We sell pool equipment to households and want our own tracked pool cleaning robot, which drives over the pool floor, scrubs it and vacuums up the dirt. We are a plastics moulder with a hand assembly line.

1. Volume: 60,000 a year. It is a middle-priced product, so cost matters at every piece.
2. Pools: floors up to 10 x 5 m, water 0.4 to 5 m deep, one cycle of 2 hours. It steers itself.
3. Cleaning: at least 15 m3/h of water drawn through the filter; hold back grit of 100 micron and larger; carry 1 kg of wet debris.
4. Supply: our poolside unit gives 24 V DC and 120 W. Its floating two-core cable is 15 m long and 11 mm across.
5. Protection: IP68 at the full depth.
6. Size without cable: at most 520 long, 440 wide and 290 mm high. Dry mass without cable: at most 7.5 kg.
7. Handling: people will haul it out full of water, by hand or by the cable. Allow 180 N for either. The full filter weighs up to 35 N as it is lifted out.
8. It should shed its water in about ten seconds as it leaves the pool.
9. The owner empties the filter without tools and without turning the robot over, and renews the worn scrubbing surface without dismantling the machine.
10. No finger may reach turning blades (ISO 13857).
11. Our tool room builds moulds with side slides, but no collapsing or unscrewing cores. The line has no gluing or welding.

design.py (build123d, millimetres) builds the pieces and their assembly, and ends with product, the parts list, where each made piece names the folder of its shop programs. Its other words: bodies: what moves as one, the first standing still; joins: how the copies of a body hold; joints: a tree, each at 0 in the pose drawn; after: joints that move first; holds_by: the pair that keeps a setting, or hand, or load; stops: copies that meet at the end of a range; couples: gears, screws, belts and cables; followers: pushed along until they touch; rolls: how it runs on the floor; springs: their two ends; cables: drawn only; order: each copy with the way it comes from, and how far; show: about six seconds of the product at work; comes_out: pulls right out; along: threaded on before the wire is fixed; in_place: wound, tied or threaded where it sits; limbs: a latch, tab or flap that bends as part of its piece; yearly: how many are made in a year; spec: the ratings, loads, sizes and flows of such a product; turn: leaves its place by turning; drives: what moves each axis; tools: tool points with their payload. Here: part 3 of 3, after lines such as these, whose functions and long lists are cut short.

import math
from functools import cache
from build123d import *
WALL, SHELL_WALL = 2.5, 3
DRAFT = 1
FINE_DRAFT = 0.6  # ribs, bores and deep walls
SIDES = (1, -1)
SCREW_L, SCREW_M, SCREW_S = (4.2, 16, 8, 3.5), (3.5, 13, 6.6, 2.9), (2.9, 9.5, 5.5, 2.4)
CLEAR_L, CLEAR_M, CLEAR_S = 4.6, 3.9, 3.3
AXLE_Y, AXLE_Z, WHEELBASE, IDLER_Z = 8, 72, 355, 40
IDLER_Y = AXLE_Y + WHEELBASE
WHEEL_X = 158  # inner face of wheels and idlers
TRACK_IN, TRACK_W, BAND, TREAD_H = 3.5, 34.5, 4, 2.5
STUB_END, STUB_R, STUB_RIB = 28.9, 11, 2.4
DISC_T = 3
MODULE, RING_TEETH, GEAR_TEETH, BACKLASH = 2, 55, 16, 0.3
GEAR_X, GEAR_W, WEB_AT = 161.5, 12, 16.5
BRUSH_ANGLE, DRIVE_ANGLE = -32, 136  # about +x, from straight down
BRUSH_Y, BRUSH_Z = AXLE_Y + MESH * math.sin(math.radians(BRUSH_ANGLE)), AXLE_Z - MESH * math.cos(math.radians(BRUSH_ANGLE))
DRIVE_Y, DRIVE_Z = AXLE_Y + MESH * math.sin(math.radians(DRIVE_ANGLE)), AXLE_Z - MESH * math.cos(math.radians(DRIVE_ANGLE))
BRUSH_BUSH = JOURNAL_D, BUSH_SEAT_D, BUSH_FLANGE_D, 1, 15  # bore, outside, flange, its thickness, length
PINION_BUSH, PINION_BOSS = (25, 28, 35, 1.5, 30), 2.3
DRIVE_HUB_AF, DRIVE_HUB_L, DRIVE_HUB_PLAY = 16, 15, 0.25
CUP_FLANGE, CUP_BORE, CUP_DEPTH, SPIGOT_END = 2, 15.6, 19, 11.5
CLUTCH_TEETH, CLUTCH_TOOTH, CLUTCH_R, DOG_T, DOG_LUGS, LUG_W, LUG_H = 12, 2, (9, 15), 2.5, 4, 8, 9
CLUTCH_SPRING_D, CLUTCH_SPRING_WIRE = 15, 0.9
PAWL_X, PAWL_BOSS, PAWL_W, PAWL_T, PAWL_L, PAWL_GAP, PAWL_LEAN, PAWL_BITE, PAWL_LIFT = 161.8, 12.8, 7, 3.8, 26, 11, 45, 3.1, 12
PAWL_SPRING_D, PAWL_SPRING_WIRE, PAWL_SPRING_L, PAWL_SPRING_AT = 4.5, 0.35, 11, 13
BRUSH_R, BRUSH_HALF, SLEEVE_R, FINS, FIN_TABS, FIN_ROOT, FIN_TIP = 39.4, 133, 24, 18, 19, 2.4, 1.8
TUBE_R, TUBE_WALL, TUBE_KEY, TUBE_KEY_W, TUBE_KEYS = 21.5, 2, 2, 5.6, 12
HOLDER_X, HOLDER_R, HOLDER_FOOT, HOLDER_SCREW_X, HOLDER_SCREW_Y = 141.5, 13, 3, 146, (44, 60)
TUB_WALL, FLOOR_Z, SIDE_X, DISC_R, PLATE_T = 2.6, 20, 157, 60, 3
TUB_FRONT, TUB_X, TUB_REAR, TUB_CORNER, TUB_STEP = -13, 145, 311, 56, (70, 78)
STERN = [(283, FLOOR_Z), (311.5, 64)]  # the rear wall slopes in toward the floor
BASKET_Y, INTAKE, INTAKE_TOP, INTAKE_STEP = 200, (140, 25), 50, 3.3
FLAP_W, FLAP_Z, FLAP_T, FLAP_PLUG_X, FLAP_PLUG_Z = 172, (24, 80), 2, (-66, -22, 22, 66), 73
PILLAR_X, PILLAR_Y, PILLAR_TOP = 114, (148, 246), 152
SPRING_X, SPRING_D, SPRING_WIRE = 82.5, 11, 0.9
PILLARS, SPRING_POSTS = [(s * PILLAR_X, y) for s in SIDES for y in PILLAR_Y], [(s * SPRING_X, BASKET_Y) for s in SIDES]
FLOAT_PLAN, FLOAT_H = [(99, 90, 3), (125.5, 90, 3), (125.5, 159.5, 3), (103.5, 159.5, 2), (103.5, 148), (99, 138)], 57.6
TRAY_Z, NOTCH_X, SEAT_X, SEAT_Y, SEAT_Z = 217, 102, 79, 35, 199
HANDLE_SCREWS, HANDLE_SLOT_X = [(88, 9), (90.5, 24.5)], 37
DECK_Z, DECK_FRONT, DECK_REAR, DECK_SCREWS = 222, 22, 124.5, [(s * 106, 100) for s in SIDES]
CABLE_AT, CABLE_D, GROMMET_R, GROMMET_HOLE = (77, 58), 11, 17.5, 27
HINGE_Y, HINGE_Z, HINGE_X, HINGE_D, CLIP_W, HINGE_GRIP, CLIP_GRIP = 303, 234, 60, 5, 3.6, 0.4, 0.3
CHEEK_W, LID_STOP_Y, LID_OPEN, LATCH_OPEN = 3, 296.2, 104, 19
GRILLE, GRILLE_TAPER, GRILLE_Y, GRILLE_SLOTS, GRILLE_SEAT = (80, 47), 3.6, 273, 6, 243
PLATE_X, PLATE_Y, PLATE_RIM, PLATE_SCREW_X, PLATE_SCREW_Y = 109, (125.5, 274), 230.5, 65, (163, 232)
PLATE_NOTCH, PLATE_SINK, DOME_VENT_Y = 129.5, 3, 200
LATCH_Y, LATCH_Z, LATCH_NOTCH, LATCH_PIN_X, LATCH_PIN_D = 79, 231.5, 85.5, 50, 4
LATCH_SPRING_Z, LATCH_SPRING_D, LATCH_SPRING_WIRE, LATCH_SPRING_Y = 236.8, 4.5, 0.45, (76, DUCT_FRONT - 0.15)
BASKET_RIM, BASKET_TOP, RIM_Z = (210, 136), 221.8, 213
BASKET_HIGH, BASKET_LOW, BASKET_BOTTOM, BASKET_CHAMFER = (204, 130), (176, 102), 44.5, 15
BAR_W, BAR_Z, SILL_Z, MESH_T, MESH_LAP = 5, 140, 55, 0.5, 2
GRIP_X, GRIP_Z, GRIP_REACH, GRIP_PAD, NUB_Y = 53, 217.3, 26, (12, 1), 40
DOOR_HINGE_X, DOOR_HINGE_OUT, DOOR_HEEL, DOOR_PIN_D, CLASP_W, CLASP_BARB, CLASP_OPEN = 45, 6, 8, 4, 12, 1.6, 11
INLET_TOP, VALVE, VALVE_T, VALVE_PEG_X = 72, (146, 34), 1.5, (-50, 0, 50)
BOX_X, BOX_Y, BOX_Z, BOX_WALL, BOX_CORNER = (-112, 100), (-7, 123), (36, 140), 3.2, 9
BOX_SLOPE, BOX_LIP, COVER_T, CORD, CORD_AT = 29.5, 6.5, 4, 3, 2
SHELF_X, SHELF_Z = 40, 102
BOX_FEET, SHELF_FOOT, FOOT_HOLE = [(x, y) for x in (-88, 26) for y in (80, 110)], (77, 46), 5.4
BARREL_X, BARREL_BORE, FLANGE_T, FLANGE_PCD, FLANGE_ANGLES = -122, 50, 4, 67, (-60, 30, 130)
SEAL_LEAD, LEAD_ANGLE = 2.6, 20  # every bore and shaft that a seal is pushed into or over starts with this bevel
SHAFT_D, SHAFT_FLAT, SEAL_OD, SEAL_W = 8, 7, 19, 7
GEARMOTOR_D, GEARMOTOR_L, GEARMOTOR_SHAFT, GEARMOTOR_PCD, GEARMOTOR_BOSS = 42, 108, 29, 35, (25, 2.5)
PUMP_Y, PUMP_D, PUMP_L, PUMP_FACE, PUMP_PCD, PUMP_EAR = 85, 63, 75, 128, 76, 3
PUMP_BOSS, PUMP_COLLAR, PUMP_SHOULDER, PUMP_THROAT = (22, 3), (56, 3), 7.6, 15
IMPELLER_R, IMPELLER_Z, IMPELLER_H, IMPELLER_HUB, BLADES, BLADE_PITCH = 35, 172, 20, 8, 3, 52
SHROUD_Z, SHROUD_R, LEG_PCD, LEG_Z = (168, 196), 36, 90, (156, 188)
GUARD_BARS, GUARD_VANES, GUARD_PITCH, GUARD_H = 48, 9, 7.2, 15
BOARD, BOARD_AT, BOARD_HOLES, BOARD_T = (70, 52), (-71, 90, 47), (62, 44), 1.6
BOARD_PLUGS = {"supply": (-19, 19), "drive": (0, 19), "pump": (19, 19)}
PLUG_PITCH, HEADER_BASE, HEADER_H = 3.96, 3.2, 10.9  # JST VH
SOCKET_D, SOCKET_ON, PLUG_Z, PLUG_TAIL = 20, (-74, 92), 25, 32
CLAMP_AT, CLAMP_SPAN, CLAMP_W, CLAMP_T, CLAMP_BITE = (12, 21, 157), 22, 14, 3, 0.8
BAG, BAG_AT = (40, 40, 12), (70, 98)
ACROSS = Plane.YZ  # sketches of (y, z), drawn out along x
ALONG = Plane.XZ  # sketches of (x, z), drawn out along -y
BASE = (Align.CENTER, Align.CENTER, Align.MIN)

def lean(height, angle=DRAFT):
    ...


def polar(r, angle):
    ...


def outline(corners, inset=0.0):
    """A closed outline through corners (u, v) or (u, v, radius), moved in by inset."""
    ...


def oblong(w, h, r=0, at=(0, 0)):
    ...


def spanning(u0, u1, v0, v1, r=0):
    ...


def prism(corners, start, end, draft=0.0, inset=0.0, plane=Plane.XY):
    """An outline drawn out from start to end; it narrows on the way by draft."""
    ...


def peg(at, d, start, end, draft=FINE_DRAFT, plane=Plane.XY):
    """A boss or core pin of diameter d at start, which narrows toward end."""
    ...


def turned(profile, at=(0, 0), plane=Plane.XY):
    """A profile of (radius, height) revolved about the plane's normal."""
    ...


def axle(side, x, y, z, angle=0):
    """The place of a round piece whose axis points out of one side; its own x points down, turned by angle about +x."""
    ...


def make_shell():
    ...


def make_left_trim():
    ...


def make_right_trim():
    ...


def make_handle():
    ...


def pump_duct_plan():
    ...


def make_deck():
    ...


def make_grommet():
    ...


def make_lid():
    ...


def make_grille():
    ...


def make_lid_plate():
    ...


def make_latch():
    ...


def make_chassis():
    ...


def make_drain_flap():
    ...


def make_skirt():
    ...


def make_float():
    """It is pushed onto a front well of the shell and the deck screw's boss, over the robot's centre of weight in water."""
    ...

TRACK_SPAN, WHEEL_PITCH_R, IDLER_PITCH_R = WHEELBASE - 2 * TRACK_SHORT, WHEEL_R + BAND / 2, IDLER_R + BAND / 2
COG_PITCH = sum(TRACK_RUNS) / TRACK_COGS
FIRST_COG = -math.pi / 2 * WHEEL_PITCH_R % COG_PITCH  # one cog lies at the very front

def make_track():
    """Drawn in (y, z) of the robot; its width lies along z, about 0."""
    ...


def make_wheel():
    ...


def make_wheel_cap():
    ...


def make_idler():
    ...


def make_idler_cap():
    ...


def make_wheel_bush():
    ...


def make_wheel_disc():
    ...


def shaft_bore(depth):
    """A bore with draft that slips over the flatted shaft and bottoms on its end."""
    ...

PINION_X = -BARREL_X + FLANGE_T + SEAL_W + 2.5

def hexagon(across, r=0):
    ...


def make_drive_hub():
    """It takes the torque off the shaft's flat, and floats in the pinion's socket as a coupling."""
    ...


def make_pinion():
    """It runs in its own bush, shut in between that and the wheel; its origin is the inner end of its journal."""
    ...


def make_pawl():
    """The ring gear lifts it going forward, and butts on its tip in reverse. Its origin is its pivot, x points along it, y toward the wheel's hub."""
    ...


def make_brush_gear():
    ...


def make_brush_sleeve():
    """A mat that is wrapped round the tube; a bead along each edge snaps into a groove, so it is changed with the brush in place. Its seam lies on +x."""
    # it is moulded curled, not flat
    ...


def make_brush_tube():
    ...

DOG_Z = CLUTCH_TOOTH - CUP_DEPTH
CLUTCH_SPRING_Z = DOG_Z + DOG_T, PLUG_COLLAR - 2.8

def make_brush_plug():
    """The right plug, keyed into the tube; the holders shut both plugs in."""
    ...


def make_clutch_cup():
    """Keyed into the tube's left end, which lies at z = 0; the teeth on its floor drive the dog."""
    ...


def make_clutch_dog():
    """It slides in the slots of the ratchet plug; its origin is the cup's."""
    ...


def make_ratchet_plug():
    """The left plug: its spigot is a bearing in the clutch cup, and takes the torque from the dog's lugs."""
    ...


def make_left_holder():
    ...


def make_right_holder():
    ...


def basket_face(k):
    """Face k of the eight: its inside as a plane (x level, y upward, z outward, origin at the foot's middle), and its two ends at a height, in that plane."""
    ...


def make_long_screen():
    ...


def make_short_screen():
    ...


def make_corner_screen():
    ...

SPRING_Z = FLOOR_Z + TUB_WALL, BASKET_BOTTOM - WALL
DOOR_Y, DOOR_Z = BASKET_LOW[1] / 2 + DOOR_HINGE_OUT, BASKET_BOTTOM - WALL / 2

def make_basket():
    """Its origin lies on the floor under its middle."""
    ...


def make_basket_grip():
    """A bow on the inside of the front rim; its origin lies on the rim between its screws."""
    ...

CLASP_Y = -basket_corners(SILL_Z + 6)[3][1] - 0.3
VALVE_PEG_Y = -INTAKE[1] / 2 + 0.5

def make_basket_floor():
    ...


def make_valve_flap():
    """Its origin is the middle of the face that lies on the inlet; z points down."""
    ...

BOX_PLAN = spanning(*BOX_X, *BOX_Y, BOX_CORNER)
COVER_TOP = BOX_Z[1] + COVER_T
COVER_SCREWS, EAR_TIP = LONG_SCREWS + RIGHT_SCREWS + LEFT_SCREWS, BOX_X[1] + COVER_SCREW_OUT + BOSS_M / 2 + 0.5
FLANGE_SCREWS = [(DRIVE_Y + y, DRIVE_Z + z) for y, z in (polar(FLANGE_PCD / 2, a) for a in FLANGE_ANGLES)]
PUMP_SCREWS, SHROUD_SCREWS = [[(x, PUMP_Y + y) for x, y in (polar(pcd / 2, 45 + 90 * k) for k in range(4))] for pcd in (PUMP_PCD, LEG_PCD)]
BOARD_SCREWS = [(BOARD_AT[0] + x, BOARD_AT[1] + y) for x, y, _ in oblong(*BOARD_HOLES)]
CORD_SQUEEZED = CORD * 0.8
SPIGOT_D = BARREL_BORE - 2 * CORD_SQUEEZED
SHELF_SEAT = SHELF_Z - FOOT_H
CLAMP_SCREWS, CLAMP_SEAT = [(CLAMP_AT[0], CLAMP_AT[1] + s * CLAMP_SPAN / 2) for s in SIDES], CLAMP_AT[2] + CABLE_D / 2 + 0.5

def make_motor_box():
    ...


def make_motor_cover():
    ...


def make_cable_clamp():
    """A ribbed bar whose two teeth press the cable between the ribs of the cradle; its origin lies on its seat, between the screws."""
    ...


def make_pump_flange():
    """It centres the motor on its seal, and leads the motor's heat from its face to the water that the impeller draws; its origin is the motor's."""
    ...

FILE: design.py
def make_motor_flange():
    """Its origin is the face on which the gear motor stands; z points out of the box. Its nose is a pilot in the pinion's bush."""
    bore, seat, depth, nose = GEARMOTOR_D / 2 + 0.15, FLANGE_T + 1, BOX_X[0] - BARREL_X, PINION_BUSH[0] / 2 - 0.15
    ears = [polar(FLANGE_PCD / 2, -a) for a in FLANGE_ANGLES]
    with BuildPart() as flange:
        add(turned([(5.5, GEARMOTOR_BOSS[1] + 0.2), (GEARMOTOR_BOSS[0] / 2 + 0.1, GEARMOTOR_BOSS[1] + 0.2), (GEARMOTOR_BOSS[0] / 2 + 0.1, 0), (bore, 0), (bore + 0.15, -depth - 2.5), (SPIGOT_D / 2 - 0.4, -depth - 2.5), (SPIGOT_D / 2, -depth - 1),
                    (SPIGOT_D / 2 + 0.05, 4 - depth), (BARREL_BORE / 2 - 0.2, 4 - depth), (BARREL_BORE / 2 - 0.1, 0), (BARREL_BORE / 2 + 3, 0), (BARREL_BORE / 2 + 2.9, FLANGE_T), (nose + 0.08, FLANGE_T),
                    (nose, seat + SEAL_W - 0.5), (nose - 1, seat + SEAL_W + 1), (SEAL_OD / 2 + 0.5, seat + SEAL_W + 1), (SEAL_OD / 2, seat + SEAL_W), (SEAL_OD / 2, seat), (5.5, seat)]))
        add([prism(spanning(26, FLANGE_PCD / 2 + 4.5, -4.5, 4.5, 3), 0, FLANGE_T, DRAFT).moved(Rot(Z=-a)) for a in FLANGE_ANGLES])
        with Locations([(*at, FLANGE_T) for at in ears]):
            Hole(CLEAR_M / 2, FLANGE_T + 0.1)
        with Locations((0, 0, FLANGE_T)), PolarLocations(GEARMOTOR_PCD / 2, 4, 45):
            Hole(2.15, FLANGE_T + 0.1)
    return flange.part


def blade_sections(thick):
    """Sections of one blade from hub to tip: slanted strips, or with no thickness all that lies under them."""
    wires = []
    for r in (IMPELLER_HUB - 1.5, 14, 23, IMPELLER_R + 1):
        half = 1.5 + r * 0.42
        rise, mid = min(half * BLADE_PITCH / (2 * math.pi * r), 7.6), IMPELLER_H / 2
        lower = [(half, mid + rise - thick / 2), (-half, mid - rise - thick / 2)] if thick else [(half, 0), (-half, 0)]
        wires.append(outline([(-half, mid - rise + thick / 2), (half, mid + rise + thick / 2), *lower]).moved(ACROSS.offset(r).location))
    return wires


def make_impeller():
    """It pumps upward when it turns clockwise, seen from above."""
    with BuildPart() as impeller:
        add([Solid.make_loft(blade_sections(2.4)).moved(Rot(Z=k * 360 / BLADES)) for k in range(BLADES)])
        add(peg((0, 0), 2 * IMPELLER_R, -1, IMPELLER_H, 0), mode=Mode.INTERSECT)
        add(turned([(0, 0), (IMPELLER_HUB, 0), (IMPELLER_HUB - 0.2, IMPELLER_H, 1.5), (0, IMPELLER_H)]))
        add([shaft_bore(IMPELLER_H - 3), peg((0, 0), 4.3, 0, IMPELLER_H + 1, 0)], mode=Mode.SUBTRACT)
    return impeller.part


def make_shroud():
    """A ring round the impeller, on four legs; its origin lies on the pump's axis, on the floor."""
    low, high = SHROUD_Z
    legs = [(x, y - PUMP_Y) for x, y in SHROUD_SCREWS]
    bars = [k for k in range(GUARD_BARS) if k * 360 / GUARD_BARS % 90 != 45]
    with BuildPart() as shroud:
        add(turned([(SHROUD_R, low), (SHROUD_R + 3, low), (SHROUD_R + 2.7, high), (SHROUD_R + 0.3, high)]))
        add([peg(at, 12.4, low, end) for at in legs for end in LEG_Z] + [prism(spanning(SHROUD_R + 1, LEG_PCD / 2, -3.2, 3.2), low, LEG_Z[1] - 0.2, FINE_DRAFT).moved(Rot(Z=45 + 90 * k)) for k in range(4)])
        add([peg(at, 8.2, LEG_Z[1] + 1, LEG_Z[0] + WALL) for at in legs] + [peg(at, CLEAR_M, LEG_Z[0] - 1, low, 0) for at in legs], mode=Mode.SUBTRACT)
        add([prism(spanning(SHROUD_R + 0.15, SHROUD_R + 2.85, -1, 1), low + 1, COVER_TOP + 4, FINE_DRAFT).moved(Rot(Z=k * 360 / GUARD_BARS)) for k in bars])  # keep fingers out of the inlet
    return shroud.part


def make_pump_duct():
    """A pan on the shroud that leads the water back and up through the deck; its origin as the shroud's."""
    low, top, foot = SHROUD_Z[1], DECK_Z - WALL, LEG_Z[1] + 0.3
    collar = turned([(SHROUD_R + 3.05, foot), (SHROUD_R + 4.8, foot), (SHROUD_R + 5, low + 1), (SHROUD_R + 2.85, low + 1)])
    with BuildPart() as duct:
        add([prism(pump_duct_plan(), top, low, DRAFT), collar & prism(spanning(-50, 50, -50, 28), low + 2, foot - 1, DRAFT)])
        add([prism(pump_duct_plan(), top + 1, low + 2.2, DRAFT, 2), peg((0, 0), 2 * SHROUD_R - 4.6, low - 1, low + 3, 0)], mode=Mode.SUBTRACT)
        vanes = [prism(oblong(1.9, 90, at=((k - GUARD_VANES // 2) * GUARD_PITCH, 0)), low, low + GUARD_H, FINE_DRAFT) for k in range(GUARD_VANES)]
        add([vane & peg((0, 0), 2 * SHROUD_R - 1.6, low, low + GUARD_H + 1, DRAFT) for vane in vanes])  # they straighten the swirl and keep fingers out
    return duct.part


def make_board():
    with BuildPart() as board:
        with BuildSketch():
            RectangleRounded(*BOARD, 2)
            with GridLocations(*BOARD_HOLES, 2, 2):
                Circle(1.6, mode=Mode.SUBTRACT)
            with Locations(list(BOARD_PLUGS.values())), GridLocations(PLUG_PITCH, 0, 2, 1):
                Circle(0.85, mode=Mode.SUBTRACT)
        extrude(amount=BOARD_T)
    return board.part


# ---------------------------------------------------------------- bought parts


def make_screw(d, length, head, high, point=True):
    """Pan head screw with a cross recess; its origin is the face under the head."""
    tip = [(0, -length), (0.1 * d, -length), (d / 2, 0.8 * d - length)] if point else [(0, -length), (d / 2, -length)]
    with BuildPart() as screw:
        add(turned([*tip, (d / 2, 0), (head / 2, 0), (head / 2, 0.58 * high), (0.33 * head, high), (0, high)]))
        add([prism(oblong(0.5 * head, 0.12 * head), high + 1, 0.45 * high).moved(Rot(Z=a)) for a in (0, 90)], mode=Mode.SUBTRACT)
    return screw.part


def make_ring(bore, outside, height):
    with BuildPart() as ring:
        with BuildSketch():
            Circle(outside / 2)
            Circle(bore / 2, mode=Mode.SUBTRACT)
        extrude(amount=height)
    return ring.part


def make_basket_spring():
    return make_ring(SPRING_D - 2 * SPRING_WIRE, SPRING_D, SPRING_Z[1] - SPRING_Z[0])


def make_latch_spring():
    return make_ring(LATCH_SPRING_D - 2 * LATCH_SPRING_WIRE, LATCH_SPRING_D, LATCH_SPRING_Y[1] - LATCH_SPRING_Y[0])


def make_clutch_spring():
    return make_ring(CLUTCH_SPRING_D - 2 * CLUTCH_SPRING_WIRE, CLUTCH_SPRING_D, CLUTCH_SPRING_Z[1] - CLUTCH_SPRING_Z[0])


def make_pawl_spring():
    return make_ring(PAWL_SPRING_D - 2 * PAWL_SPRING_WIRE, PAWL_SPRING_D, PAWL_SPRING_L)


def make_washer():
    return make_ring(4.3, 9, 0.8)


def make_plain_bush(bore, outside, flange, thick, length):
    """Flanged plain bush; its flange stands on z = 0."""
    end = thick - length
    with BuildPart() as bush:
        add(turned([(bore / 2, thick), (flange / 2, thick), (flange / 2, 0), (outside / 2, 0), (outside / 2, end + 0.8), (outside / 2 - 0.4, end), (bore / 2, end)]))
    return bush.part


def make_shaft_seal():
    """Twin-lip seal; its closed face lies on z = 0, the open one faces the water."""
    r, out = SHAFT_D / 2, SEAL_OD / 2
    with BuildPart() as seal:
        add(turned([(r, 0.3), (r + 1.5, 0), (out - 0.4, 0), (out, 0.7), (out, SEAL_W), (out - 1.4, SEAL_W), (out - 1.4, 2), (r + 2.4, 2), (r + 2.4, SEAL_W - 0.4), (r + 1.4, SEAL_W - 0.4), (r, 5.2), (r, 4.8), (r + 1.2, 2), (r, 0.8)]))
    return seal.part


def make_cover_seal():
    """An O-ring laid in the groove of the motor box."""
    path = outline(BOX_PLAN, -CORD_AT)
    with BuildPart() as ring:
        with BuildSketch(Plane(path @ 0, z_dir=path % 0)):
            Circle(CORD / 2)
        sweep(path=path)
    return ring.part


def make_flange_seal():
    with BuildPart() as ring:
        Torus(45 / 2 + CORD / 2, CORD / 2)
    return ring.part


def make_gearmotor():
    """Planetary gear motor; its front face lies on z = 0."""
    r = GEARMOTOR_D / 2
    with BuildPart() as motor:
        add(turned([(4.1, -8), (4.1, GEARMOTOR_BOSS[1]), (GEARMOTOR_BOSS[0] / 2, GEARMOTOR_BOSS[1]), (GEARMOTOR_BOSS[0] / 2, 0), (r - 0.4, 0), (r, -0.4), (r, -49.6), (r - 0.5, -50), (r - 0.1, -50.4),
                    (r - 0.1, -GEARMOTOR_L, 1.2), (6.7, -GEARMOTOR_L), (6.7, -GEARMOTOR_L - 2), (0, -GEARMOTOR_L - 2), (0, -8)]))
        with PolarLocations(GEARMOTOR_PCD / 2, 4, 45):
            Hole(2, 8)
        with Locations([(s * 14, 0, -GEARMOTOR_L - 2.5) for s in SIDES]):
            Box(0.5, 4, 7)  # terminals
    return motor.part


def flatted_shaft(start, flat, end):
    """A motor's shaft with a flat toward +x; its end and the flat's run-out are bevelled for the lips of the seal."""
    r, deep = SHAFT_D / 2, SHAFT_D - SHAFT_FLAT
    rod = turned([(0, start), (r, start), (r, end - 1.5), (r - lean(1.5, LEAD_ANGLE), end), (0, end)])
    return rod - prism([(r - deep, end + 1), (r - deep, flat), (r + deep, flat - 2 * deep / lean(1, LEAD_ANGLE)), (r + deep, end + 1)], -r, r, plane=ALONG)


def make_gearmotor_shaft():
    with BuildPart() as shaft:
        add(flatted_shaft(-8, GEARMOTOR_SHAFT - DRIVE_HUB_L - 0.2, GEARMOTOR_SHAFT))
    return shaft.part


def make_pump_motor():
    """Brushed motor with four ears; its front face lies on z = 0."""
    r = PUMP_D / 2
    with BuildPart() as motor:
        add(turned([(4.1, -10), (4.1, PUMP_BOSS[1]), (PUMP_BOSS[0] / 2, PUMP_BOSS[1]), (PUMP_BOSS[0] / 2, 0), (r, 0), (r, -10), (r - 0.5, -10.5), (r - 0.5, 14 - PUMP_L), (r, 13.5 - PUMP_L), (r, -PUMP_L, 2), (0, -PUMP_L), (0, -10)]))
        add([prism(spanning(r - 6, PUMP_PCD / 2 + 4, -4, 4, 3.5), 0, -PUMP_EAR).moved(Rot(Z=45 + 90 * k)) for k in range(4)])
        with PolarLocations(PUMP_PCD / 2, 4, 45):
            Hole(CLEAR_M / 2, PUMP_EAR + 1)
        with Locations([(-r - 1.5, s * 6, 8 - PUMP_L + 24) for s in SIDES]):
            Box(7, 4, 0.8)  # terminals
    return motor.part


PUMP_SHAFT = IMPELLER_Z + IMPELLER_H - 3 - PUMP_FACE


def make_pump_shaft():
    with BuildPart() as shaft:
        add(flatted_shaft(-10, IMPELLER_Z - PUMP_FACE - 0.5, PUMP_SHAFT))
        with Locations((0, 0, PUMP_SHAFT)):
            Hole(2, 12)
    return shaft.part


def make_socket():
    """Sealed two-pole panel socket; its flange stands on z = 0."""
    with BuildPart() as socket:
        add(turned([(0, -14), (7, -14), (7, -11), (SOCKET_D / 2, -11), (SOCKET_D / 2, 0), (14, 0), (14, 3), (10, 3), (10, 13), (7.5, 13), (7.5, 4), (0, 4)]))
        with Locations([(s * 3, 0, -16) for s in SIDES]):
            Cylinder(1.2, 5)  # solder cups
    return socket.part


def make_socket_nut():
    with BuildPart() as nut:
        add(prism(hexagon(26), 0, -5))
        Hole(SOCKET_D / 2)
    return nut.part


def make_cable_plug():
    """The cable's moulded elbow plug with its coupling nut; origin as the socket's, and the cable leaves toward -y."""
    with BuildPart() as plug:
        add(turned([(0, 4), (7.4, 4), (7.4, 13), (10, 13), (10, 4), (13, 4), (13, 16), (9, 17), (9, PLUG_Z + 8.5, 4), (0, PLUG_Z + 8.5)]))
        add(peg((0, PLUG_Z), 16, 0, PLUG_TAIL, 2, ALONG))
        add(peg((0, PLUG_Z), CABLE_D, PLUG_TAIL - 12, PLUG_TAIL + 1, 0, ALONG), mode=Mode.SUBTRACT)
    return plug.part


def make_board_header():
    """Two posts and the ramp on which the plug locks; its origin lies on the board, between the posts."""
    ramp = [(2, 0), (3.1, 0), (3.1, 8), (3.7, 8), (3.7, 8.6), (2.8, HEADER_H), (2, HEADER_H)]
    with BuildPart() as header:
        add([prism(spanning(-3.93, 3.93, -4.8, 2), 0, HEADER_BASE), prism(ramp, -2.7, 2.7, plane=ACROSS)])
        add([prism(oblong(1.14, 1.14, at=(s * PLUG_PITCH / 2, 0)), -3.7, HEADER_H) for s in SIDES])
    return header.part


def make_lead_plug():
    """Keyed by its latch; origin as the header's."""
    latch = [(1, 13.5), (5, 13.5), (5, 6), (4, 6), (3.2, 7.2), (3.2, 7.9), (3.9, 7.9), (3.9, 11.5), (1, 11.5)]
    with BuildPart() as plug:
        add([prism(spanning(-3.93, 3.93, -4.8, 1.9), HEADER_BASE, HEADER_BASE + 13.2), prism(latch, -2, 2, plane=ACROSS)])
        add([room for s in SIDES for room in (prism(oblong(1.14, 1.14, at=(s * PLUG_PITCH / 2, 0)), 0, HEADER_H), peg((s * PLUG_PITCH / 2, 0), 2.6, HEADER_H, 20, 0))], mode=Mode.SUBTRACT)
    return plug.part


def make_desiccant():
    with BuildPart() as bag:
        Box(*BAG, align=BASE)
        fillet(bag.edges(), 4)
    return bag.part


# ---------------------------------------------------------------- places

UP, DOWN = Location(), Rot(180, 0, 0)

GEAR_TURN = 1 - RING_TEETH / GEAR_TEETH  # a gear's own angle, for each degree of its place in the ring
BRUSH_TURN, PINION_TURN = BRUSH_ANGLE * GEAR_TURN, DRIVE_ANGLE * GEAR_TURN
IDLER_TURN = 90 + math.degrees(((FIRST_COG - TRACK_SPAN - math.pi / 2 * IDLER_PITCH_R) % COG_PITCH) / IDLER_PITCH_R)
HUBS = [(s, y, z) for y, z in ((AXLE_Y, AXLE_Z), (IDLER_Y, IDLER_Z)) for s in SIDES]
FLANGE_AT = Plane((BARREL_X, DRIVE_Y, DRIVE_Z), x_dir=(0, 1, 0), z_dir=(-1, 0, 0)).location
PUMP_AT, SOCKET_AT, BASKET_AT = Pos(0, PUMP_Y, PUMP_FACE), Pos(*SOCKET_ON, COVER_TOP), Pos(0, BASKET_Y, 0)
CLUTCH_AT = axle(1, BRUSH_HALF, BRUSH_Y, BRUSH_Z, BRUSH_TURN)
# the pawl's tip lies in gap PAWL_GAP of the ring gear, counted from the bottom toward the tail
PAWL_TIP = Rot(Z=PAWL_GAP * 360 / RING_TEETH) * Pos(MODULE * (RING_TEETH / 2 - 0.75) + PAWL_BITE, 0.8)
PAWL_AT = axle(1, PAWL_X, AXLE_Y, AXLE_Z) * PAWL_TIP * Rot(Z=90 - PAWL_LEAN) * Pos(-PAWL_L, PAWL_T / 2)
PAWL_SPRING_ENDS = [list((PAWL_AT * Pos(PAWL_SPRING_AT, PAWL_T / 2 + run, PAWL_W / 2)).position) for run in (0, PAWL_SPRING_L)]
GRIP_Y = BASKET_Y - BASKET_RIM[1] / 2
HEADERS = [Pos(BOARD_AT[0] + x, BOARD_AT[1] + y, BOARD_AT[2] + BOARD_T) for x, y in BOARD_PLUGS.values()]

if __name__ == "__main__":
    screw_l, screw_m, screw_s = make_screw(*SCREW_L), make_screw(*SCREW_M), make_screw(*SCREW_S)
    screw_m4, sealing_screw = make_screw(4, 12, 8, 3.1, False), make_screw(4, 10, 7, 3.1, False)
    grip_screw = make_screw(SCREW_S[0], 13, *SCREW_S[2:])
    track, wheel, wheel_cap, idler, idler_cap = make_track(), make_wheel(), make_wheel_cap(), make_idler(), make_idler_cap()
    bush, disc, gear, seal, trim_float = make_wheel_bush(), make_wheel_disc(), make_brush_gear(), make_shaft_seal(), make_float()
    long_screen, short_screen, corner_screen = make_long_screen(), make_short_screen(), make_corner_screen()
    header, lead_plug = make_board_header(), make_lead_plug()
    flange_seal, brush_bush, basket_spring = make_flange_seal(), make_plain_bush(*BRUSH_BUSH), make_basket_spring()
    assembly = Compound(children=[
        UP * make_chassis(),  # Chassis-1
        UP * make_drain_flap(),  # Drain flap-1
        Pos(0, BASKET_Y, FLOOR_Z) * make_skirt(),  # Skirt-1
        *[Pos(*at, SPRING_Z[0]) * basket_spring for at in SPRING_POSTS],  # Basket spring
        *[Pos(0, 0, PILLAR_TOP + FLOAT_H / 2) * Rot(Y=90 - 90 * s) * trim_float for s in SIDES],  # Float
        UP * make_shell(),  # Shell-1
        UP * make_left_trim(),  # Left trim-1
        UP * make_right_trim(),  # Right trim-1
        UP * make_handle(),  # Handle-1
        UP * make_deck(),  # Deck-1
        Pos(*CABLE_AT, DECK_Z) * make_grommet(),  # Grommet-1
        *[Pos(*at, PILLAR_TOP + WALL) * screw_l for at in PILLARS],  # Shell screw
        *[Pos(s * x, y, SEAT_Z - SHELL_WALL) * DOWN * screw_l for s in SIDES for x, y in HANDLE_SCREWS],  # Handle screw
        *[Pos(*at, DECK_Z) * screw_m for at in DECK_SCREWS],  # Deck screw
        UP * make_lid(),  # Lid-1
        UP * make_grille(),  # Grille-1
        UP * make_lid_plate(),  # Lid plate-1
        *[Pos(s * PLATE_SCREW_X, y, DECK_Z + PLATE_SINK) * DOWN * screw_m for s in SIDES for y in PLATE_SCREW_Y],  # Plate screw
        UP * make_latch(),  # Latch-1
        Pos(0, LATCH_SPRING_Y[0], LATCH_SPRING_Z) * Rot(-90, 0, 0) * make_latch_spring(),  # Latch spring-1
        BASKET_AT * make_basket(),  # Basket-1
        *[BASKET_AT * basket_face(k)[0].location * long_screen for k in (3, 7)],  # Long screen
        *[BASKET_AT * basket_face(k)[0].location * short_screen for k in (1, 5)],  # Short screen
        *[BASKET_AT * basket_face(k)[0].location * corner_screen for k in (0, 2, 4, 6)],  # Corner screen
        Pos(0, GRIP_Y + 2.7, GRIP_Z + 1.3) * make_basket_grip(),  # Basket grip-1
        *[Pos(s * GRIP_X, GRIP_Y - GRIP_PAD[1], GRIP_Z + 1.3) * Rot(90, 0, 0) * grip_screw for s in SIDES],  # Grip screw
        BASKET_AT * make_basket_floor(),  # Basket floor-1
        Pos(0, BASKET_Y, INLET_TOP) * Rot(0, 180, 0) * make_valve_flap(),  # Valve flap-1
        *[ACROSS.offset(s * (WHEEL_X + TRACK_IN + TRACK_W / 2)).location * track for s in SIDES],  # Track
        *[axle(s, WHEEL_X, AXLE_Y, AXLE_Z) * wheel for s in SIDES],  # Wheel
        *[axle(s, WHEEL_X, AXLE_Y, AXLE_Z) * wheel_cap for s in SIDES],  # Wheel cap
        *[axle(s, WHEEL_X, IDLER_Y, IDLER_Z, IDLER_TURN) * idler for s in SIDES],  # Idler
        *[axle(s, WHEEL_X, IDLER_Y, IDLER_Z, -110) * idler_cap for s in SIDES],  # Idler cap
        *[axle(s, WHEEL_X, y, z) * bush for s, y, z in HUBS],  # Wheel bush
        *[axle(s, WHEEL_X + STUB_END, y, z) * disc for s, y, z in HUBS],  # Wheel disc
        *[axle(s, WHEEL_X + STUB_END + DISC_T, y, z) * screw_l for s, y, z in HUBS],  # Wheel screw
        PAWL_AT * make_pawl(),  # Pawl-1
        PAWL_AT * Pos(0, 0, PAWL_W + 0.15) * make_washer(),  # Pawl washer-1
        PAWL_AT * Pos(0, 0, PAWL_W + 0.95) * screw_m,  # Pawl screw-1
        PAWL_AT * Pos(PAWL_SPRING_AT, PAWL_T / 2, PAWL_W / 2) * Rot(-90, 0, 0) * make_pawl_spring(),  # Pawl spring-1
        axle(1, 0, BRUSH_Y, BRUSH_Z, BRUSH_TURN + 180 / TUBE_KEYS) * make_brush_sleeve(),  # Brush sleeve-1
        axle(1, 0, BRUSH_Y, BRUSH_Z, BRUSH_TURN) * make_brush_tube(),  # Brush tube-1
        CLUTCH_AT * make_clutch_cup(),  # Clutch cup-1
        CLUTCH_AT * make_clutch_dog(),  # Clutch dog-1
        CLUTCH_AT * Pos(0, 0, CLUTCH_SPRING_Z[0]) * make_clutch_spring(),  # Clutch spring-1
        CLUTCH_AT * make_ratchet_plug(),  # Ratchet plug-1
        axle(-1, BRUSH_HALF, BRUSH_Y, BRUSH_Z, BRUSH_TURN) * make_brush_plug(),  # Brush plug-1
        *[axle(s, GEAR_X, BRUSH_Y, BRUSH_Z, BRUSH_TURN) * gear for s in SIDES],  # Brush gear
        *[axle(s, GEAR_X + GEAR_W - 3.5, BRUSH_Y, BRUSH_Z) * screw_m for s in SIDES],  # Gear screw
        *[Pos(s * HOLDER_X, BRUSH_Y, BRUSH_Z) * Rot(0, -90 * s, 0) * brush_bush for s in SIDES],  # Brush bush
        UP * make_left_holder(),  # Left holder-1
        UP * make_right_holder(),  # Right holder-1
        *[Pos(s * HOLDER_SCREW_X, y, FLOOR_Z - HOLDER_FOOT) * DOWN * screw_m for s in SIDES for y in HOLDER_SCREW_Y],  # Holder screw
        axle(-1, PINION_X, DRIVE_Y, DRIVE_Z, PINION_TURN) * make_pinion(),  # Pinion-1
        axle(-1, GEARMOTOR_SHAFT - BARREL_X - DRIVE_HUB_L, DRIVE_Y, DRIVE_Z, PINION_TURN) * make_drive_hub(),  # Drive hub-1
        axle(-1, SIDE_X + PINION_BOSS, DRIVE_Y, DRIVE_Z) * make_plain_bush(*PINION_BUSH),  # Pinion bush-1
        UP * make_motor_box(),  # Motor box-1
        *[Pos(*at) * DOWN * screw_l for at in (*[(*at, FLOOR_Z) for at in BOX_FEET], (*SHELF_FOOT, SHELF_SEAT - TUB_WALL))],  # Box screw
        Pos(*BOARD_AT) * make_board(),  # Control board-1
        *[place * header for place in HEADERS],  # Board header
        *[place * lead_plug for place in HEADERS],  # Lead plug
        *[Pos(*at, BOARD_AT[2] + BOARD_T) * screw_s for at in BOARD_SCREWS],  # Board screw
        Pos(*BAG_AT, SHELF_Z + BOX_WALL) * make_desiccant(),  # Desiccant-1
        FLANGE_AT * make_motor_flange(),  # Motor flange-1
        FLANGE_AT * Pos(0, 0, BARREL_X - BOX_X[0] + 2) * flange_seal,  # Flange seal-1
        *[axle(-1, FLANGE_T - BARREL_X, *at) * screw_m for at in FLANGE_SCREWS],  # Flange screw
        FLANGE_AT * make_gearmotor(),  # Drive motor-1
        axle(-1, -BARREL_X, DRIVE_Y, DRIVE_Z, PINION_TURN) * make_gearmotor_shaft(),  # Drive shaft-1
        *[FLANGE_AT * Pos(*polar(GEARMOTOR_PCD / 2, 45 + 90 * k), FLANGE_T) * sealing_screw for k in range(4)],  # Sealing screw
        FLANGE_AT * Pos(0, 0, FLANGE_T + 1) * seal,  # Shaft seal-1
        PUMP_AT * Pos(0, 0, PUMP_BOSS[1] + 1) * seal,  # Shaft seal-2
        PUMP_AT * make_pump_flange(),  # Pump flange-1
        Pos(0, PUMP_Y, BOX_Z[1] - 2.2) * flange_seal,  # Flange seal-2
        Pos(0, 0, BOX_Z[1] - CORD_SQUEEZED / 2) * make_cover_seal(),  # Cover seal-1
        UP * make_motor_cover(),  # Motor cover-1
        *[Pos(*at, COVER_TOP) * screw_m for at in COVER_SCREWS],  # Cover screw
        PUMP_AT * make_pump_motor(),  # Pump motor-1
        PUMP_AT * make_pump_shaft(),  # Pump shaft-1
        *[Pos(*at, PUMP_FACE - PUMP_EAR) * DOWN * screw_m for at in PUMP_SCREWS],  # Pump screw
        Pos(0, PUMP_Y, IMPELLER_Z) * make_impeller(),  # Impeller-1
        Pos(0, PUMP_Y, IMPELLER_Z + IMPELLER_H) * screw_m4,  # Impeller screw-1
        Pos(0, PUMP_Y, 0) * make_shroud(),  # Shroud-1
        *[Pos(*at, LEG_Z[0] + WALL) * screw_m for at in SHROUD_SCREWS],  # Shroud screw
        Pos(0, PUMP_Y, 0) * make_pump_duct(),  # Pump duct-1
        SOCKET_AT * make_socket(),  # Socket-1
        SOCKET_AT * Pos(0, 0, -COVER_T) * make_socket_nut(),  # Socket nut-1
        SOCKET_AT * make_cable_plug(),  # Cable plug-1
        Pos(*CLAMP_AT[:2], CLAMP_SEAT) * make_cable_clamp(),  # Cable clamp-1
        *[Pos(*at, CLAMP_SEAT + CLAMP_T) * screw_l for at in CLAMP_SCREWS],  # Clamp screw
    ])


# ---------------------------------------------------------------- product


def made(name, material, finish, **more):
    return {name: {"folder": name.lower().replace(" ", "_"), "material": material, "finish": finish, **more}}


def bought(names, what, **more):
    return {name: {"bought": what, **more} for name in names.split(", ")}


def thread(male, d, pitch, at, start, end):
    return {"male": male, "d": d, "pitch": pitch, "from": [*at, start], "to": [*at, end]}


def copies(name, count, first=1):
    return [f"{name}-{k}" for k in range(first, first + count)]


def put(what, way=None, travel=40):
    return {"put": [what] if isinstance(what, str) else what, **({"from": way, "travel": travel} if way else {})}


def hinge(name, on, moves, at, axis=(1, 0, 0), **more):
    return {"name": name, "type": "hinge", "on": on, "moves": moves, "at": list(at), "axis": list(axis), **more}


def lead(finish, *points):
    return {"d": 2.2, "finish": finish + " plastic", "through": [["frame", list(at), list(way)] for at, way in points]}


def service_loop(centre, r, top, foot, start, end):
    """Spare length in a lead, coiled over the board, so that it is plugged in with the cover lying beside the box."""
    steps = round((end - start) / 60)
    turns = [(start + (end - start) * k / steps, top + (foot - top) * k / steps) for k in range(steps + 1)]
    return [((centre[0] + polar(r, a)[0], centre[1] + polar(r, a)[1], z), (*polar(1, a + 90), -0.06)) for a, z in turns]


def plug_end(name, side):
    x, y, z = PLUG_AT[name]
    return [((x + side * PLUG_PITCH / 2, y, z + rise), BELOW) for rise in (6, 0)]


GLOSS, BLACK, DARK, GREY, ORANGE, WHITE = "#0d1520 plastic", "#17181b plastic", "#34363a plastic", "#8e8f92 plastic", "#ee9408 plastic", "#e9e9e4 plastic"
STAINLESS = dict(material="stainless steel 316", finish="stainless steel")
DRIVE_MOTOR = "planetary gear motor 42 mm, 24 V, 110 rpm, 1.5 N m, 1.4 A, stainless shaft 8 x 29"
PUMP_MOTOR = "brushed DC motor 63 mm, 24 V, 60 W, 2800 rpm, 0.2 N m, 3.2 A, ball bearings, stainless shaft 8 x 61"
SOCKET = "panel socket 2-pole, keyed, M20, 10 A, IP68, with gasket and nut"
TOP, BELOW, LEFT, RIGHT, FRONT, REAR = [0, 0, 1], [0, 0, -1], [1, 0, 0], [-1, 0, 0], [0, -1, 0], [0, 1, 0]
OUTWARD = ((1, LEFT), (2, RIGHT))
SCREENS = [*copies("Long screen", 2), *copies("Short screen", 2), *copies("Corner screen", 4)]
RATIO, VALVE_ROOT, DOG_LIFT = RING_TEETH / GEAR_TEETH, VALVE_PEG_Y + 4, -SPIGOT_END - DOG_Z - DOG_T
PLUG_AT = {name: (BOARD_AT[0] + x, BOARD_AT[1] + y, BOARD_AT[2] + BOARD_T + HEADER_H) for name, (x, y) in BOARD_PLUGS.items()}

product = {
    "name": "Tracked pool cleaning robot",
    "yearly": 60000,
    "pieces": {
        **made("Chassis", "ABS", DARK), **made("Drain flap", "rubber EPDM", "black rubber"), **made("Skirt", "rubber EPDM", "black rubber"),
        **made("Basket spring", "stainless steel 304", "stainless steel"), **made("Float", "foam", "white foam"),
        **made("Shell", "ASA", GLOSS), **made("Left trim", "ASA", ORANGE), **made("Right trim", "ASA", ORANGE), **made("Handle", "ASA", ORANGE),
        **made("Deck", "ASA", GLOSS), **made("Grommet", "rubber EPDM", "black rubber"),
        **made("Lid", "ASA", GLOSS), **made("Grille", "ASA", GLOSS), **made("Lid plate", "ABS", BLACK), **made("Latch", "acetal (POM)", "#9d9ea1 plastic"),
        **made("Latch spring", "stainless steel 304", "stainless steel"),
        **made("Basket", "PP", BLACK), **made("Basket grip", "PP-GF30", WHITE), **made("Basket floor", "PP", BLACK), **made("Valve flap", "rubber EPDM", "black rubber"),
        **made("Long screen", "fabric", "white fabric"), **made("Short screen", "fabric", "white fabric"), **made("Corner screen", "fabric", "white fabric"),  # polyester mesh, 70 micron
        **made("Track", "rubber EPDM", "#939496 rubber"),  # 80 Shore A
        **made("Wheel", "acetal (POM)", "#77787b plastic"), **made("Wheel cap", "ASA", GREY),
        **made("Idler", "acetal (POM)", GREY), **made("Idler cap", "ASA", GREY), **made("Wheel bush", "acetal (POM)", WHITE), **made("Wheel disc", "acetal (POM)", WHITE),
        **made("Brush sleeve", "TPE", "#7d7e80 rubber"),
        **made("Brush tube", "PVC", DARK), **made("Brush plug", "acetal (POM)", "#55565a plastic"), **made("Ratchet plug", "acetal (POM)", "#55565a plastic"), **made("Brush gear", "acetal (POM)", WHITE),
        **made("Left holder", "acetal (POM)", DARK), **made("Right holder", "acetal (POM)", DARK), **made("Pinion", "acetal (POM)", WHITE),
        **made("Drive hub", "sintered stainless steel", "stainless steel"), **made("Clutch cup", "acetal (POM)", WHITE), **made("Clutch dog", "PA6", BLACK), **made("Pawl", "PA6", BLACK),
        **made("Clutch spring", "stainless steel 304", "stainless steel"), **made("Pawl spring", "stainless steel 304", "stainless steel"),
        **made("Motor box", "PP-GF30", BLACK), **made("Motor cover", "PP-GF30", BLACK), **made("Motor flange", "PP-GF30", BLACK), **made("Control board", "FR4", "green"),
        **made("Pump flange", "aluminium 6061-T6", "dark grey anodised aluminium"),  # greased with heat paste on the motor's face
        **made("Cable clamp", "PP-GF30", BLACK),
        **made("Impeller", "PA6-GF30", BLACK), **made("Shroud", "ABS", WHITE), **made("Pump duct", "PP", BLACK),
        **bought("Shell screw, Handle screw, Wheel screw, Box screw, Clamp screw", "TAPPING 4.2x16", **STAINLESS),
        **bought("Deck screw, Plate screw, Gear screw, Holder screw, Pawl screw, Flange screw, Cover screw, Pump screw, Shroud screw", "TAPPING 3.5x13", **STAINLESS),
        **bought("Grip screw", "TAPPING 2.9x13", **STAINLESS), **bought("Board screw", "TAPPING 2.9x9.5", **STAINLESS),
        **bought("Impeller screw", "pan head screw M4x12 with a locking patch", grams=1.9, threads=[thread(True, 4, 0.7, (0, 0), 0, -12)], **STAINLESS),
        **bought("Pawl washer", "ISO7089 M4", **STAINLESS),
        **bought("Sealing screw", "sealing screw M4x10, pan head with an O-ring under it", grams=1.6, threads=[thread(True, 4, 0.7, (0, 0), 0, -10)], **STAINLESS),
        **bought("Brush bush", "flanged plain bush 16 x 18 x 15, flange 24, plastic", material="filled pa6 with solid lubricant", finish=WHITE, grams=1.4),
        **bought("Pinion bush", "flanged plain bush 25 x 28 x 30, flange 35, plastic", material="filled pa6 with solid lubricant", finish=WHITE, grams=6),
        **bought("Shaft seal", "rotary shaft seal 8 x 19 x 7, twin lip, nbr, stainless spring", material="rubber NBR", finish="black rubber", grams=4),
        **bought("Cover seal", "O-ring 212 x 3, nbr", material="rubber NBR", finish="black rubber", grams=6),
        **bought("Flange seal", "ORING 45x3", material="rubber NBR"),
        **bought("Drive motor", DRIVE_MOTOR, material="steel and zinc", finish="steel", grams=690, threads=[thread(False, 4, 0.7, polar(GEARMOTOR_PCD / 2, 45 + 90 * k), 0, -8) for k in range(4)]),
        **bought("Drive shaft", DRIVE_MOTOR, grams=14, **STAINLESS),
        **bought("Pump motor", PUMP_MOTOR, material="steel and zinc", finish="zinc steel", grams=900),
        **bought("Pump shaft", PUMP_MOTOR, grams=26, threads=[thread(False, 4, 0.7, (0, 0), PUMP_SHAFT, PUMP_SHAFT - 12)], **STAINLESS),
        **bought("Socket", SOCKET, material="PA6", finish=BLACK, grams=12, threads=[thread(True, SOCKET_D, 1.5, (0, 0), 0, -11), thread(True, 20, 1.5, (0, 0), 13, 3)]),
        **bought("Socket nut", "lock nut M20 x 1.5, nylon", material="PA6", finish=BLACK, grams=2, threads=[thread(False, SOCKET_D, 1.5, (0, 0), 0, -5)]),
        **bought("Board header", "board header JST B2P-VH, 2-pole, 10 A", material="PA6", finish=WHITE, grams=0.6),
        **bought("Lead plug", "plug JST VHR-2N, 2-pole, keyed, 10 A, crimped on its leads", material="PA6", finish=WHITE, grams=0.9),
        **bought("Cable plug", "elbow cable plug 2-pole, keyed, 10 A, IP68, moulded on 15 m of floating cable 2 x 1.5 mm2", material="PA6", finish=BLACK, grams=20, threads=[thread(False, 20, 1.5, (0, 0), 4, 13)]),
        **bought("Desiccant", "silica gel bag 10 g", material="fabric", finish="#c9a36b fabric", grams=10),
    },
    "bodies": {
        "frame": [],
        "pinion": ["Pinion-1", "Drive hub-1", "Drive shaft-1"],
        "left wheel": ["Wheel-1", "Wheel cap-1"], "right wheel": ["Wheel-2", "Wheel cap-2"],
        "left idler": ["Idler-1", "Idler cap-1"], "right idler": ["Idler-2", "Idler cap-2"],
        # Steering: forward, the clutch drives the left track too. In reverse its teeth ride over each other and the pawl locks the left wheel,
        # so the right track swings the robot round the left one until the gyroscope says stop
        "brush": ["Brush sleeve-1", "Brush tube-1", "Brush plug-1", "Clutch cup-1", "Clutch spring-1", "Ratchet plug-1", *copies("Brush gear", 2), *copies("Gear screw", 2)],
        "dog": ["Clutch dog-1"], "pawl": ["Pawl-1"],
        "impeller": ["Impeller-1", "Pump shaft-1", "Impeller screw-1"],
        "lid": ["Lid-1", "Grille-1", "Lid plate-1", *copies("Plate screw", 4), "Latch spring-1"],
        "latch": ["Latch-1"],
        "basket": ["Basket-1", *SCREENS, "Basket grip-1", *copies("Grip screw", 2)],
        "basket floor": ["Basket floor-1", "Valve flap-1"],
    },
    "joins": [
        *[[piece, "Chassis-1", "snap"] for piece in ("Drain flap-1", "Skirt-1")], *[[piece, "Shell-1", "snap"] for piece in ("Left trim-1", "Right trim-1", "Lid-1")],
        ["Grommet-1", "Deck-1", "snap"], ["Latch-1", "Lid-1", "snap"], ["Basket floor-1", "Basket-1", "snap"], ["Valve flap-1", "Basket floor-1", "snap"],
        *[[screen, "Basket-1", "overmould"] for screen in SCREENS],
        *[[f"{piece} cap-{k}", f"{piece}-{k}", "snap"] for piece in ("Wheel", "Idler") for k in (1, 2)],
        ["Brush sleeve-1", "Brush tube-1", "snap"], *[[block, "Shell-1", "press"] for block in copies("Float", 2)], *[[spring, "Chassis-1", "press"] for spring in copies("Basket spring", 2)],
        ["Brush bush-1", "Left holder-1", "press"], ["Brush bush-2", "Right holder-1", "press"], ["Pinion bush-1", "Chassis-1", "press"],
        ["Shaft seal-1", "Motor flange-1", "press"], ["Shaft seal-2", "Pump flange-1", "press"],
        *[join for k in (1, 2, 3) for join in ([f"Board header-{k}", "Control board-1", "solder"], [f"Lead plug-{k}", f"Board header-{k}", "snap"])],
    ],
    "joints": [
        hinge("drive", "frame", "pinion", (-GEAR_X, DRIVE_Y, DRIVE_Z)),
        *[hinge(f"{side} wheel", "frame", f"{side} wheel", (s * GEAR_X, AXLE_Y, AXLE_Z)) for side, s in zip(("left", "right"), SIDES)],
        *[hinge(f"{side} idler", "frame", f"{side} idler", (s * GEAR_X, IDLER_Y, IDLER_Z)) for side, s in zip(("left", "right"), SIDES)],
        hinge("brush", "frame", "brush", (0, BRUSH_Y, BRUSH_Z)),
        {"name": "clutch", "type": "slide", "on": "brush", "moves": "dog", "at": [BRUSH_HALF + DOG_Z, BRUSH_Y, BRUSH_Z], "axis": LEFT, "range": [0, DOG_LIFT]},
        hinge("pawl", "frame", "pawl", PAWL_AT.position, range=[0, PAWL_LIFT]),
        hinge("pump", "frame", "impeller", (0, PUMP_Y, IMPELLER_Z), BELOW),
        hinge("lid", "frame", "lid", (0, HINGE_Y, HINGE_Z), RIGHT, range=[0, LID_OPEN], after={"latch": LATCH_OPEN}, holds_by="hand"),
        hinge("latch", "lid", "latch", (0, LATCH_Y, LATCH_Z), RIGHT, range=[0, LATCH_OPEN]),
        {"name": "basket", "type": "slide", "on": "frame", "moves": "basket", "at": [0, BASKET_Y, RIM_Z], "axis": TOP, "range": [0, 210], "comes_out": True, "after": {"latch": LATCH_OPEN, "lid": LID_OPEN}, "holds_by": "hand"},
        hinge("basket floor", "basket", "basket floor", (0, BASKET_Y + DOOR_Y, DOOR_Z), range=[0, 125], after={"latch": LATCH_OPEN, "lid": LID_OPEN, "basket": 540, "clasp": CLASP_OPEN}, holds_by=["Basket floor-1", "Basket-1"]),
    ],
    "stops": [
        {"joint": "latch", "at": 0, "between": ["Latch-1", "Lid-1"]}, {"joint": "basket", "at": 0, "between": ["Basket-1", "Shell-1"]},
        {"joint": "clutch", "at": 0, "between": ["Clutch dog-1", "Clutch cup-1"]}, {"joint": "clutch", "at": DOG_LIFT, "between": ["Clutch dog-1", "Ratchet plug-1"]},
    ],
    "followers": [{"joint": "pawl", "between": ["Pawl-1", "Wheel-1"], "toward": -1}],
    "couples": [
        {"follows": "right wheel", "drive": "drive", "ratio": 1 / RATIO, "between": ["Wheel-2", "Pinion-1"]},
        {"follows": "brush", "drive": "right wheel", "ratio": RATIO, "between": ["Brush gear-2", "Wheel-2"]},
        {"follows": "left wheel", "drive": "brush", "ratio": 1 / RATIO, "between": ["Wheel-1", "Brush gear-1"]},
        *[{"follows": f"{side} idler", "drive": f"{side} wheel", "between": [f"Idler-{k}", f"Wheel-{k}"], "belt": f"Track-{k}"} for side, k in (("left", 1), ("right", 2))],
    ],
    "drives": [
        {"joint": "drive", "by": ["Drive motor-1", "Drive shaft-1"], "rated": 1.5, "peak": 1.9, "speed": 660},
        {"joint": "pump", "by": ["Pump motor-1", "Pump shaft-1"], "rated": 0.2, "peak": 0.4, "speed": 16800},
    ],
    "tools": [{"on": "Basket floor-1", "at": [0, BASKET_Y, BASKET_BOTTOM], "payload_kg": 1}],  # wet debris
    "rolls": {"along": FRONT, "wheels": [["right wheel", "Wheel-2"], ["left wheel", "Wheel-1"]], "driven_by": "right wheel"},
    "limbs": [  # a finger pulls the clasp; suction lifts the valve flap; the water's weight opens the drain flap when the robot is lifted out
        {"name": "clasp", "of": "Basket floor-1", "box": [[-CLASP_W, CLASP_Y - 3, BASKET_BOTTOM + 0.1], [CLASP_W, CLASP_Y + 3, SILL_Z + 8]], "at": [0, BASKET_Y + CLASP_Y - 1, BASKET_BOTTOM], "axis": LEFT, "range": [0, CLASP_OPEN]},
        {"name": "valve", "of": "Valve flap-1", "box": [[-80, VALVE_ROOT, -VALVE_T - 1], [80, VALVE[1], 1]], "at": [0, BASKET_Y + VALVE_ROOT, INLET_TOP + VALVE_T], "axis": LEFT, "range": [0, 70]},
        {"name": "drain", "of": "Drain flap-1", "box": [[-90, STERN[0][0], FLOOR_Z], [90, TUB_REAR + 10, STERN[1][1]]], "at": [0, STERN[1][0] + FLAP_T, STERN[1][1]], "axis": LEFT, "range": [0, 30]},
    ],
    # suction draws the basket onto its ledge; the two basket springs lift it 0.2, against the lid. It comes off them, so they stay on the frame at their fitted length
    "springs": [
        {"copy": "Latch spring-1", "from": ["latch", [0, LATCH_SPRING_Y[0], LATCH_SPRING_Z]], "to": ["lid", [0, LATCH_SPRING_Y[1], LATCH_SPRING_Z]]},
        {"copy": "Clutch spring-1", "from": ["dog", [BRUSH_HALF + CLUTCH_SPRING_Z[0], BRUSH_Y, BRUSH_Z]], "to": ["brush", [BRUSH_HALF + CLUTCH_SPRING_Z[1], BRUSH_Y, BRUSH_Z]]},
        {"copy": "Pawl spring-1", "from": ["pawl", PAWL_SPRING_ENDS[0]], "to": ["frame", PAWL_SPRING_ENDS[1]]},
    ],
    # Supply: 24 V DC, 5 A, from the poolside unit, whose button starts and stops the cycle, by the floating cable, the sealed plug and two leads to J1.
    # Board: 24 V behind a 6.3 A fuse; 3.3 V, 20 mA for controller and gyroscope. Drive motor: 1.4 A, H-bridge limited to 1.8 A, two leads from J2.
    # Pump motor: 3.2 A, low-side switch with shunt and freewheel diode, two leads from J3. There are no brakes, encoders or outside sensors.
    # Only the first 0.7 m of the 15 m cable is drawn, and the poolside unit is left out
    "cables": [
        {"d": CABLE_D, "finish": "#1690e0 plastic", "through": [["frame", list(at), list(way)] for at, way in (
            ((SOCKET_ON[0], SOCKET_ON[1] - PLUG_TAIL + 12, COVER_TOP + PLUG_Z), FRONT), ((SOCKET_ON[0], SOCKET_ON[1] - PLUG_TAIL, COVER_TOP + PLUG_Z), FRONT), ((-62.6, 32.4, 165), (0.7, -0.7, -0.15)), ((-35, CLAMP_AT[1], 160), (1, 0, -0.14)),
            ((CLAMP_AT[0] - 10, *CLAMP_AT[1:]), LEFT), ((CLAMP_AT[0] + 10, *CLAMP_AT[1:]), LEFT), ((48.5, 31.3, 158), (0.73, 0.68, 0.05)), ((68.6, 50.2, 171), (0.51, 0.48, 0.72)), ((*CABLE_AT, 199), TOP),
            ((*CABLE_AT, DECK_Z + 6), TOP), ((110, 101, 259), (0.6, 0.8, -0.05)), ((168, 221, 199), (0.25, 0.8, -0.55)),
            ((166, 400, 94), (-0.05, 0.85, -0.55)), ((150, 474, 36), (-0.5, 0.65, -0.55)), ((110, 492, 11), (-0.95, 0.1, -0.3)), ((60, 484, 6), (-1, -0.2, 0)))]},
        *[lead(colour, ((SOCKET_ON[0] + s * 3, SOCKET_ON[1], COVER_TOP - 18), BELOW), *service_loop((-84, 80), 18 + s * 1.5, 109 - s, 94 - s, 175, 760),
               *plug_end("supply", s)) for s, colour in zip(SIDES, ("blue", "brown"))],
        *[lead(colour, ((BARREL_X + GEARMOTOR_L + 6, DRIVE_Y + s * 14, DRIVE_Z), LEFT), ((4, 32 + s * 3, 115), TOP), ((-22, 38 + s * 3, 129), RIGHT), ((-55, 68 + s * 3, 121), (-0.4, 0.8, -0.3)),
               *plug_end("drive", s)) for s, colour in zip(SIDES, ("red", "black"))],
        *[lead(colour, ((-PUMP_D / 2 - 5, PUMP_Y + s * 6, PUMP_FACE - PUMP_L + 32), RIGHT), *service_loop((-70, 79), 16 + s * 1.5, 86, 78, 90, 720),
               *plug_end("pump", s)) for s, colour in zip(SIDES, ("red", "black"))],
    ],
    "order": [
        {"group": "drive unit", "steps": [put("Motor flange-1"), put(["Drive motor-1", "Drive shaft-1"], LEFT, 50), put(copies("Sealing screw", 4), RIGHT, 15), put("Shaft seal-1", RIGHT, 30), put("Flange seal-1", LEFT, 125)]},
        {"group": "pump flange", "steps": [put("Pump flange-1"), put("Shaft seal-2", BELOW, 15), put("Flange seal-2", TOP, 15)]},
        {"group": "pump unit", "steps": [
            put("Motor cover-1"), put("@pump flange", BELOW, 20), put(["Pump motor-1", "Pump shaft-1"], BELOW, 80), put(copies("Pump screw", 4), BELOW, 90),
            put("Socket-1", TOP, 30), put("Socket nut-1", BELOW, 25), put("Impeller-1", TOP, 25), put("Impeller screw-1", TOP, 15), put("Shroud-1", TOP, 45), put(copies("Shroud screw", 4), TOP, 50)]},
        {"group": "board", "steps": [put("Control board-1"), put(copies("Board header", 3), TOP, 10)]},
        # the leads are plugged in while the pump unit lies beside the box
        {"group": "motor unit", "steps": [
            put("Motor box-1"), put("@board", TOP, 100), put(copies("Board screw", 4), TOP, 110), put("Desiccant-1", TOP, 110), put("@drive unit", RIGHT, 130), put(copies("Flange screw", 3), RIGHT, 20),
            put(copies("Lead plug", 3), TOP, 100), put("Cover seal-1", TOP, 10), put("@pump unit", TOP, 100), put(copies("Cover screw", len(COVER_SCREWS)), TOP, 20),
            put("Cable plug-1", TOP, 45), put("Cable clamp-1", TOP, 20), put(copies("Clamp screw", 2), TOP, 20)]},

        *[{"group": f"{side} holder", "steps": [put(f"{side.title()} holder-1"), put(f"Brush bush-{k}", way, 20)]} for side, k, way in (("left", 1, RIGHT), ("right", 2, LEFT))],
        {"group": "brush", "steps": [
            put("Brush tube-1"), {"put": ["Brush sleeve-1"], "in_place": "opened"}, put("Clutch cup-1", LEFT, 25), put("Clutch dog-1", LEFT, 25), put("Clutch spring-1", LEFT, 25),
            *[step for (k, way), side, plug in zip(OUTWARD, ("left", "right"), ("Ratchet plug-1", "Brush plug-1"))
              for step in (put(plug, way, 25), put(f"@{side} holder", way, 35), put(f"Brush gear-{k}", way, 15), put(f"Gear screw-{k}", way, 20))]]},
        {"group": "shell", "steps": [put("Shell-1"), put("Left trim-1", LEFT, 60), put("Right trim-1", RIGHT, 60), put("Handle-1", TOP, 45), put(copies("Handle screw", 4), BELOW, 130), put(copies("Float", 2), BELOW, 60)]},
        # the deck is threaded onto the cable before the plug goes in, and hangs on it until it is screwed down
        {"group": "deck", "steps": [put("Deck-1"), put("Grommet-1", TOP, 10)]},
        {"group": "basket floor", "steps": [put("Basket floor-1"), put("Valve flap-1", TOP, 10)]},
        {"group": "basket", "steps": [put(SCREENS), put("Basket-1", BELOW, 180), put("Basket grip-1", TOP, 15), put(copies("Grip screw", 2), FRONT, 15),
                                      {**put("@basket floor", REAR, 30), "turn": {"at": [0, BASKET_Y + DOOR_Y, DOOR_Z], "axis": LEFT, "angle": 90}}]},
        {"group": "lid", "steps": [put("Lid-1"), put("Grille-1", BELOW, 40), put("Lid plate-1", BELOW, 20), put(copies("Plate screw", 4), BELOW, 20), put("Latch spring-1", FRONT, 20)]},
        {"group": "pawl", "steps": [put("Pawl-1"), put("Pawl spring-1", [b - a for a, b in zip(*PAWL_SPRING_ENDS)], 10)]},
        put("Chassis-1"), put("Drain flap-1", REAR, 15), put("Skirt-1", BELOW, 15), put(copies("Basket spring", 2), TOP, 15),
        put("@pawl", LEFT, 20), put("Pawl washer-1", LEFT, 10), put("Pawl screw-1", LEFT, 20),
        put("@motor unit", TOP, 150), put("Pinion bush-1", RIGHT, 35), put(copies("Box screw", 5), BELOW, 90), put("Drive hub-1", RIGHT, 30), put("Pinion-1", RIGHT, 40),
        put("@brush", BELOW, 90), put(copies("Holder screw", 4), BELOW, 20),
        *[step for k, way in OUTWARD for step in (
            put([f"Wheel bush-{k}", f"Wheel bush-{k + 2}"], way), put([f"Wheel-{k}", f"Idler-{k}"], way), put([f"Wheel disc-{k}", f"Wheel disc-{k + 2}"], way, 20), put([f"Wheel screw-{k}", f"Wheel screw-{k + 2}"], way, 30),
            {"put": [f"Track-{k}"], "in_place": "wound"}, put([f"Wheel cap-{k}", f"Idler cap-{k}"], way, 20))],
        put("@shell", TOP, 130), put(copies("Shell screw", 4), TOP, 100), put("Pump duct-1", TOP, 60), put("@deck", TOP, 30), put(copies("Deck screw", 2), TOP, 30),
        put("@basket", TOP, 210), put("@lid", TOP, 40), {"put": ["Latch-1"], "path": [[0, -6, 0], [0, 0, 30]]},
    ],
    "show": [
        {"move": {"pump": 360, "valve": 70}, "seconds": 0.3}, {"move": {"drive": 720, "pump": 3600}, "seconds": 2.2, "steady": True}, {"move": {"drive": 1310, "pump": 6480}, "seconds": 1.8, "steady": True},
        {"move": {"valve": 0, "latch": LATCH_OPEN}, "seconds": 0.3}, {"move": {"lid": LID_OPEN}, "seconds": 0.9}, {"move": {"basket": 130}, "seconds": 0.9},
    ],
    "spec": {"grams": 6500, "volts": 24, "watts": 120, "ip": 68, "size": [393, 462, 257],
             "loads": [{"on": "Handle-1", "newtons": 180, "way": FRONT}, {"on": "Basket floor-1", "newtons": 35, "way": BELOW},  # each lifted out full of water
                       {"on": "Cable clamp-1", "newtons": 180, "way": [0.7, 0.35, 0.6]}],  # hauled out by its cable
             "flows": [{"of": "water", "bar": 0.05, "in": [0, BASKET_Y, FLOOR_Z + 5], "out": [0, GRILLE_Y, GRILLE_SEAT - 5], "open": {"valve": 70}, "bore": 12}]},
}
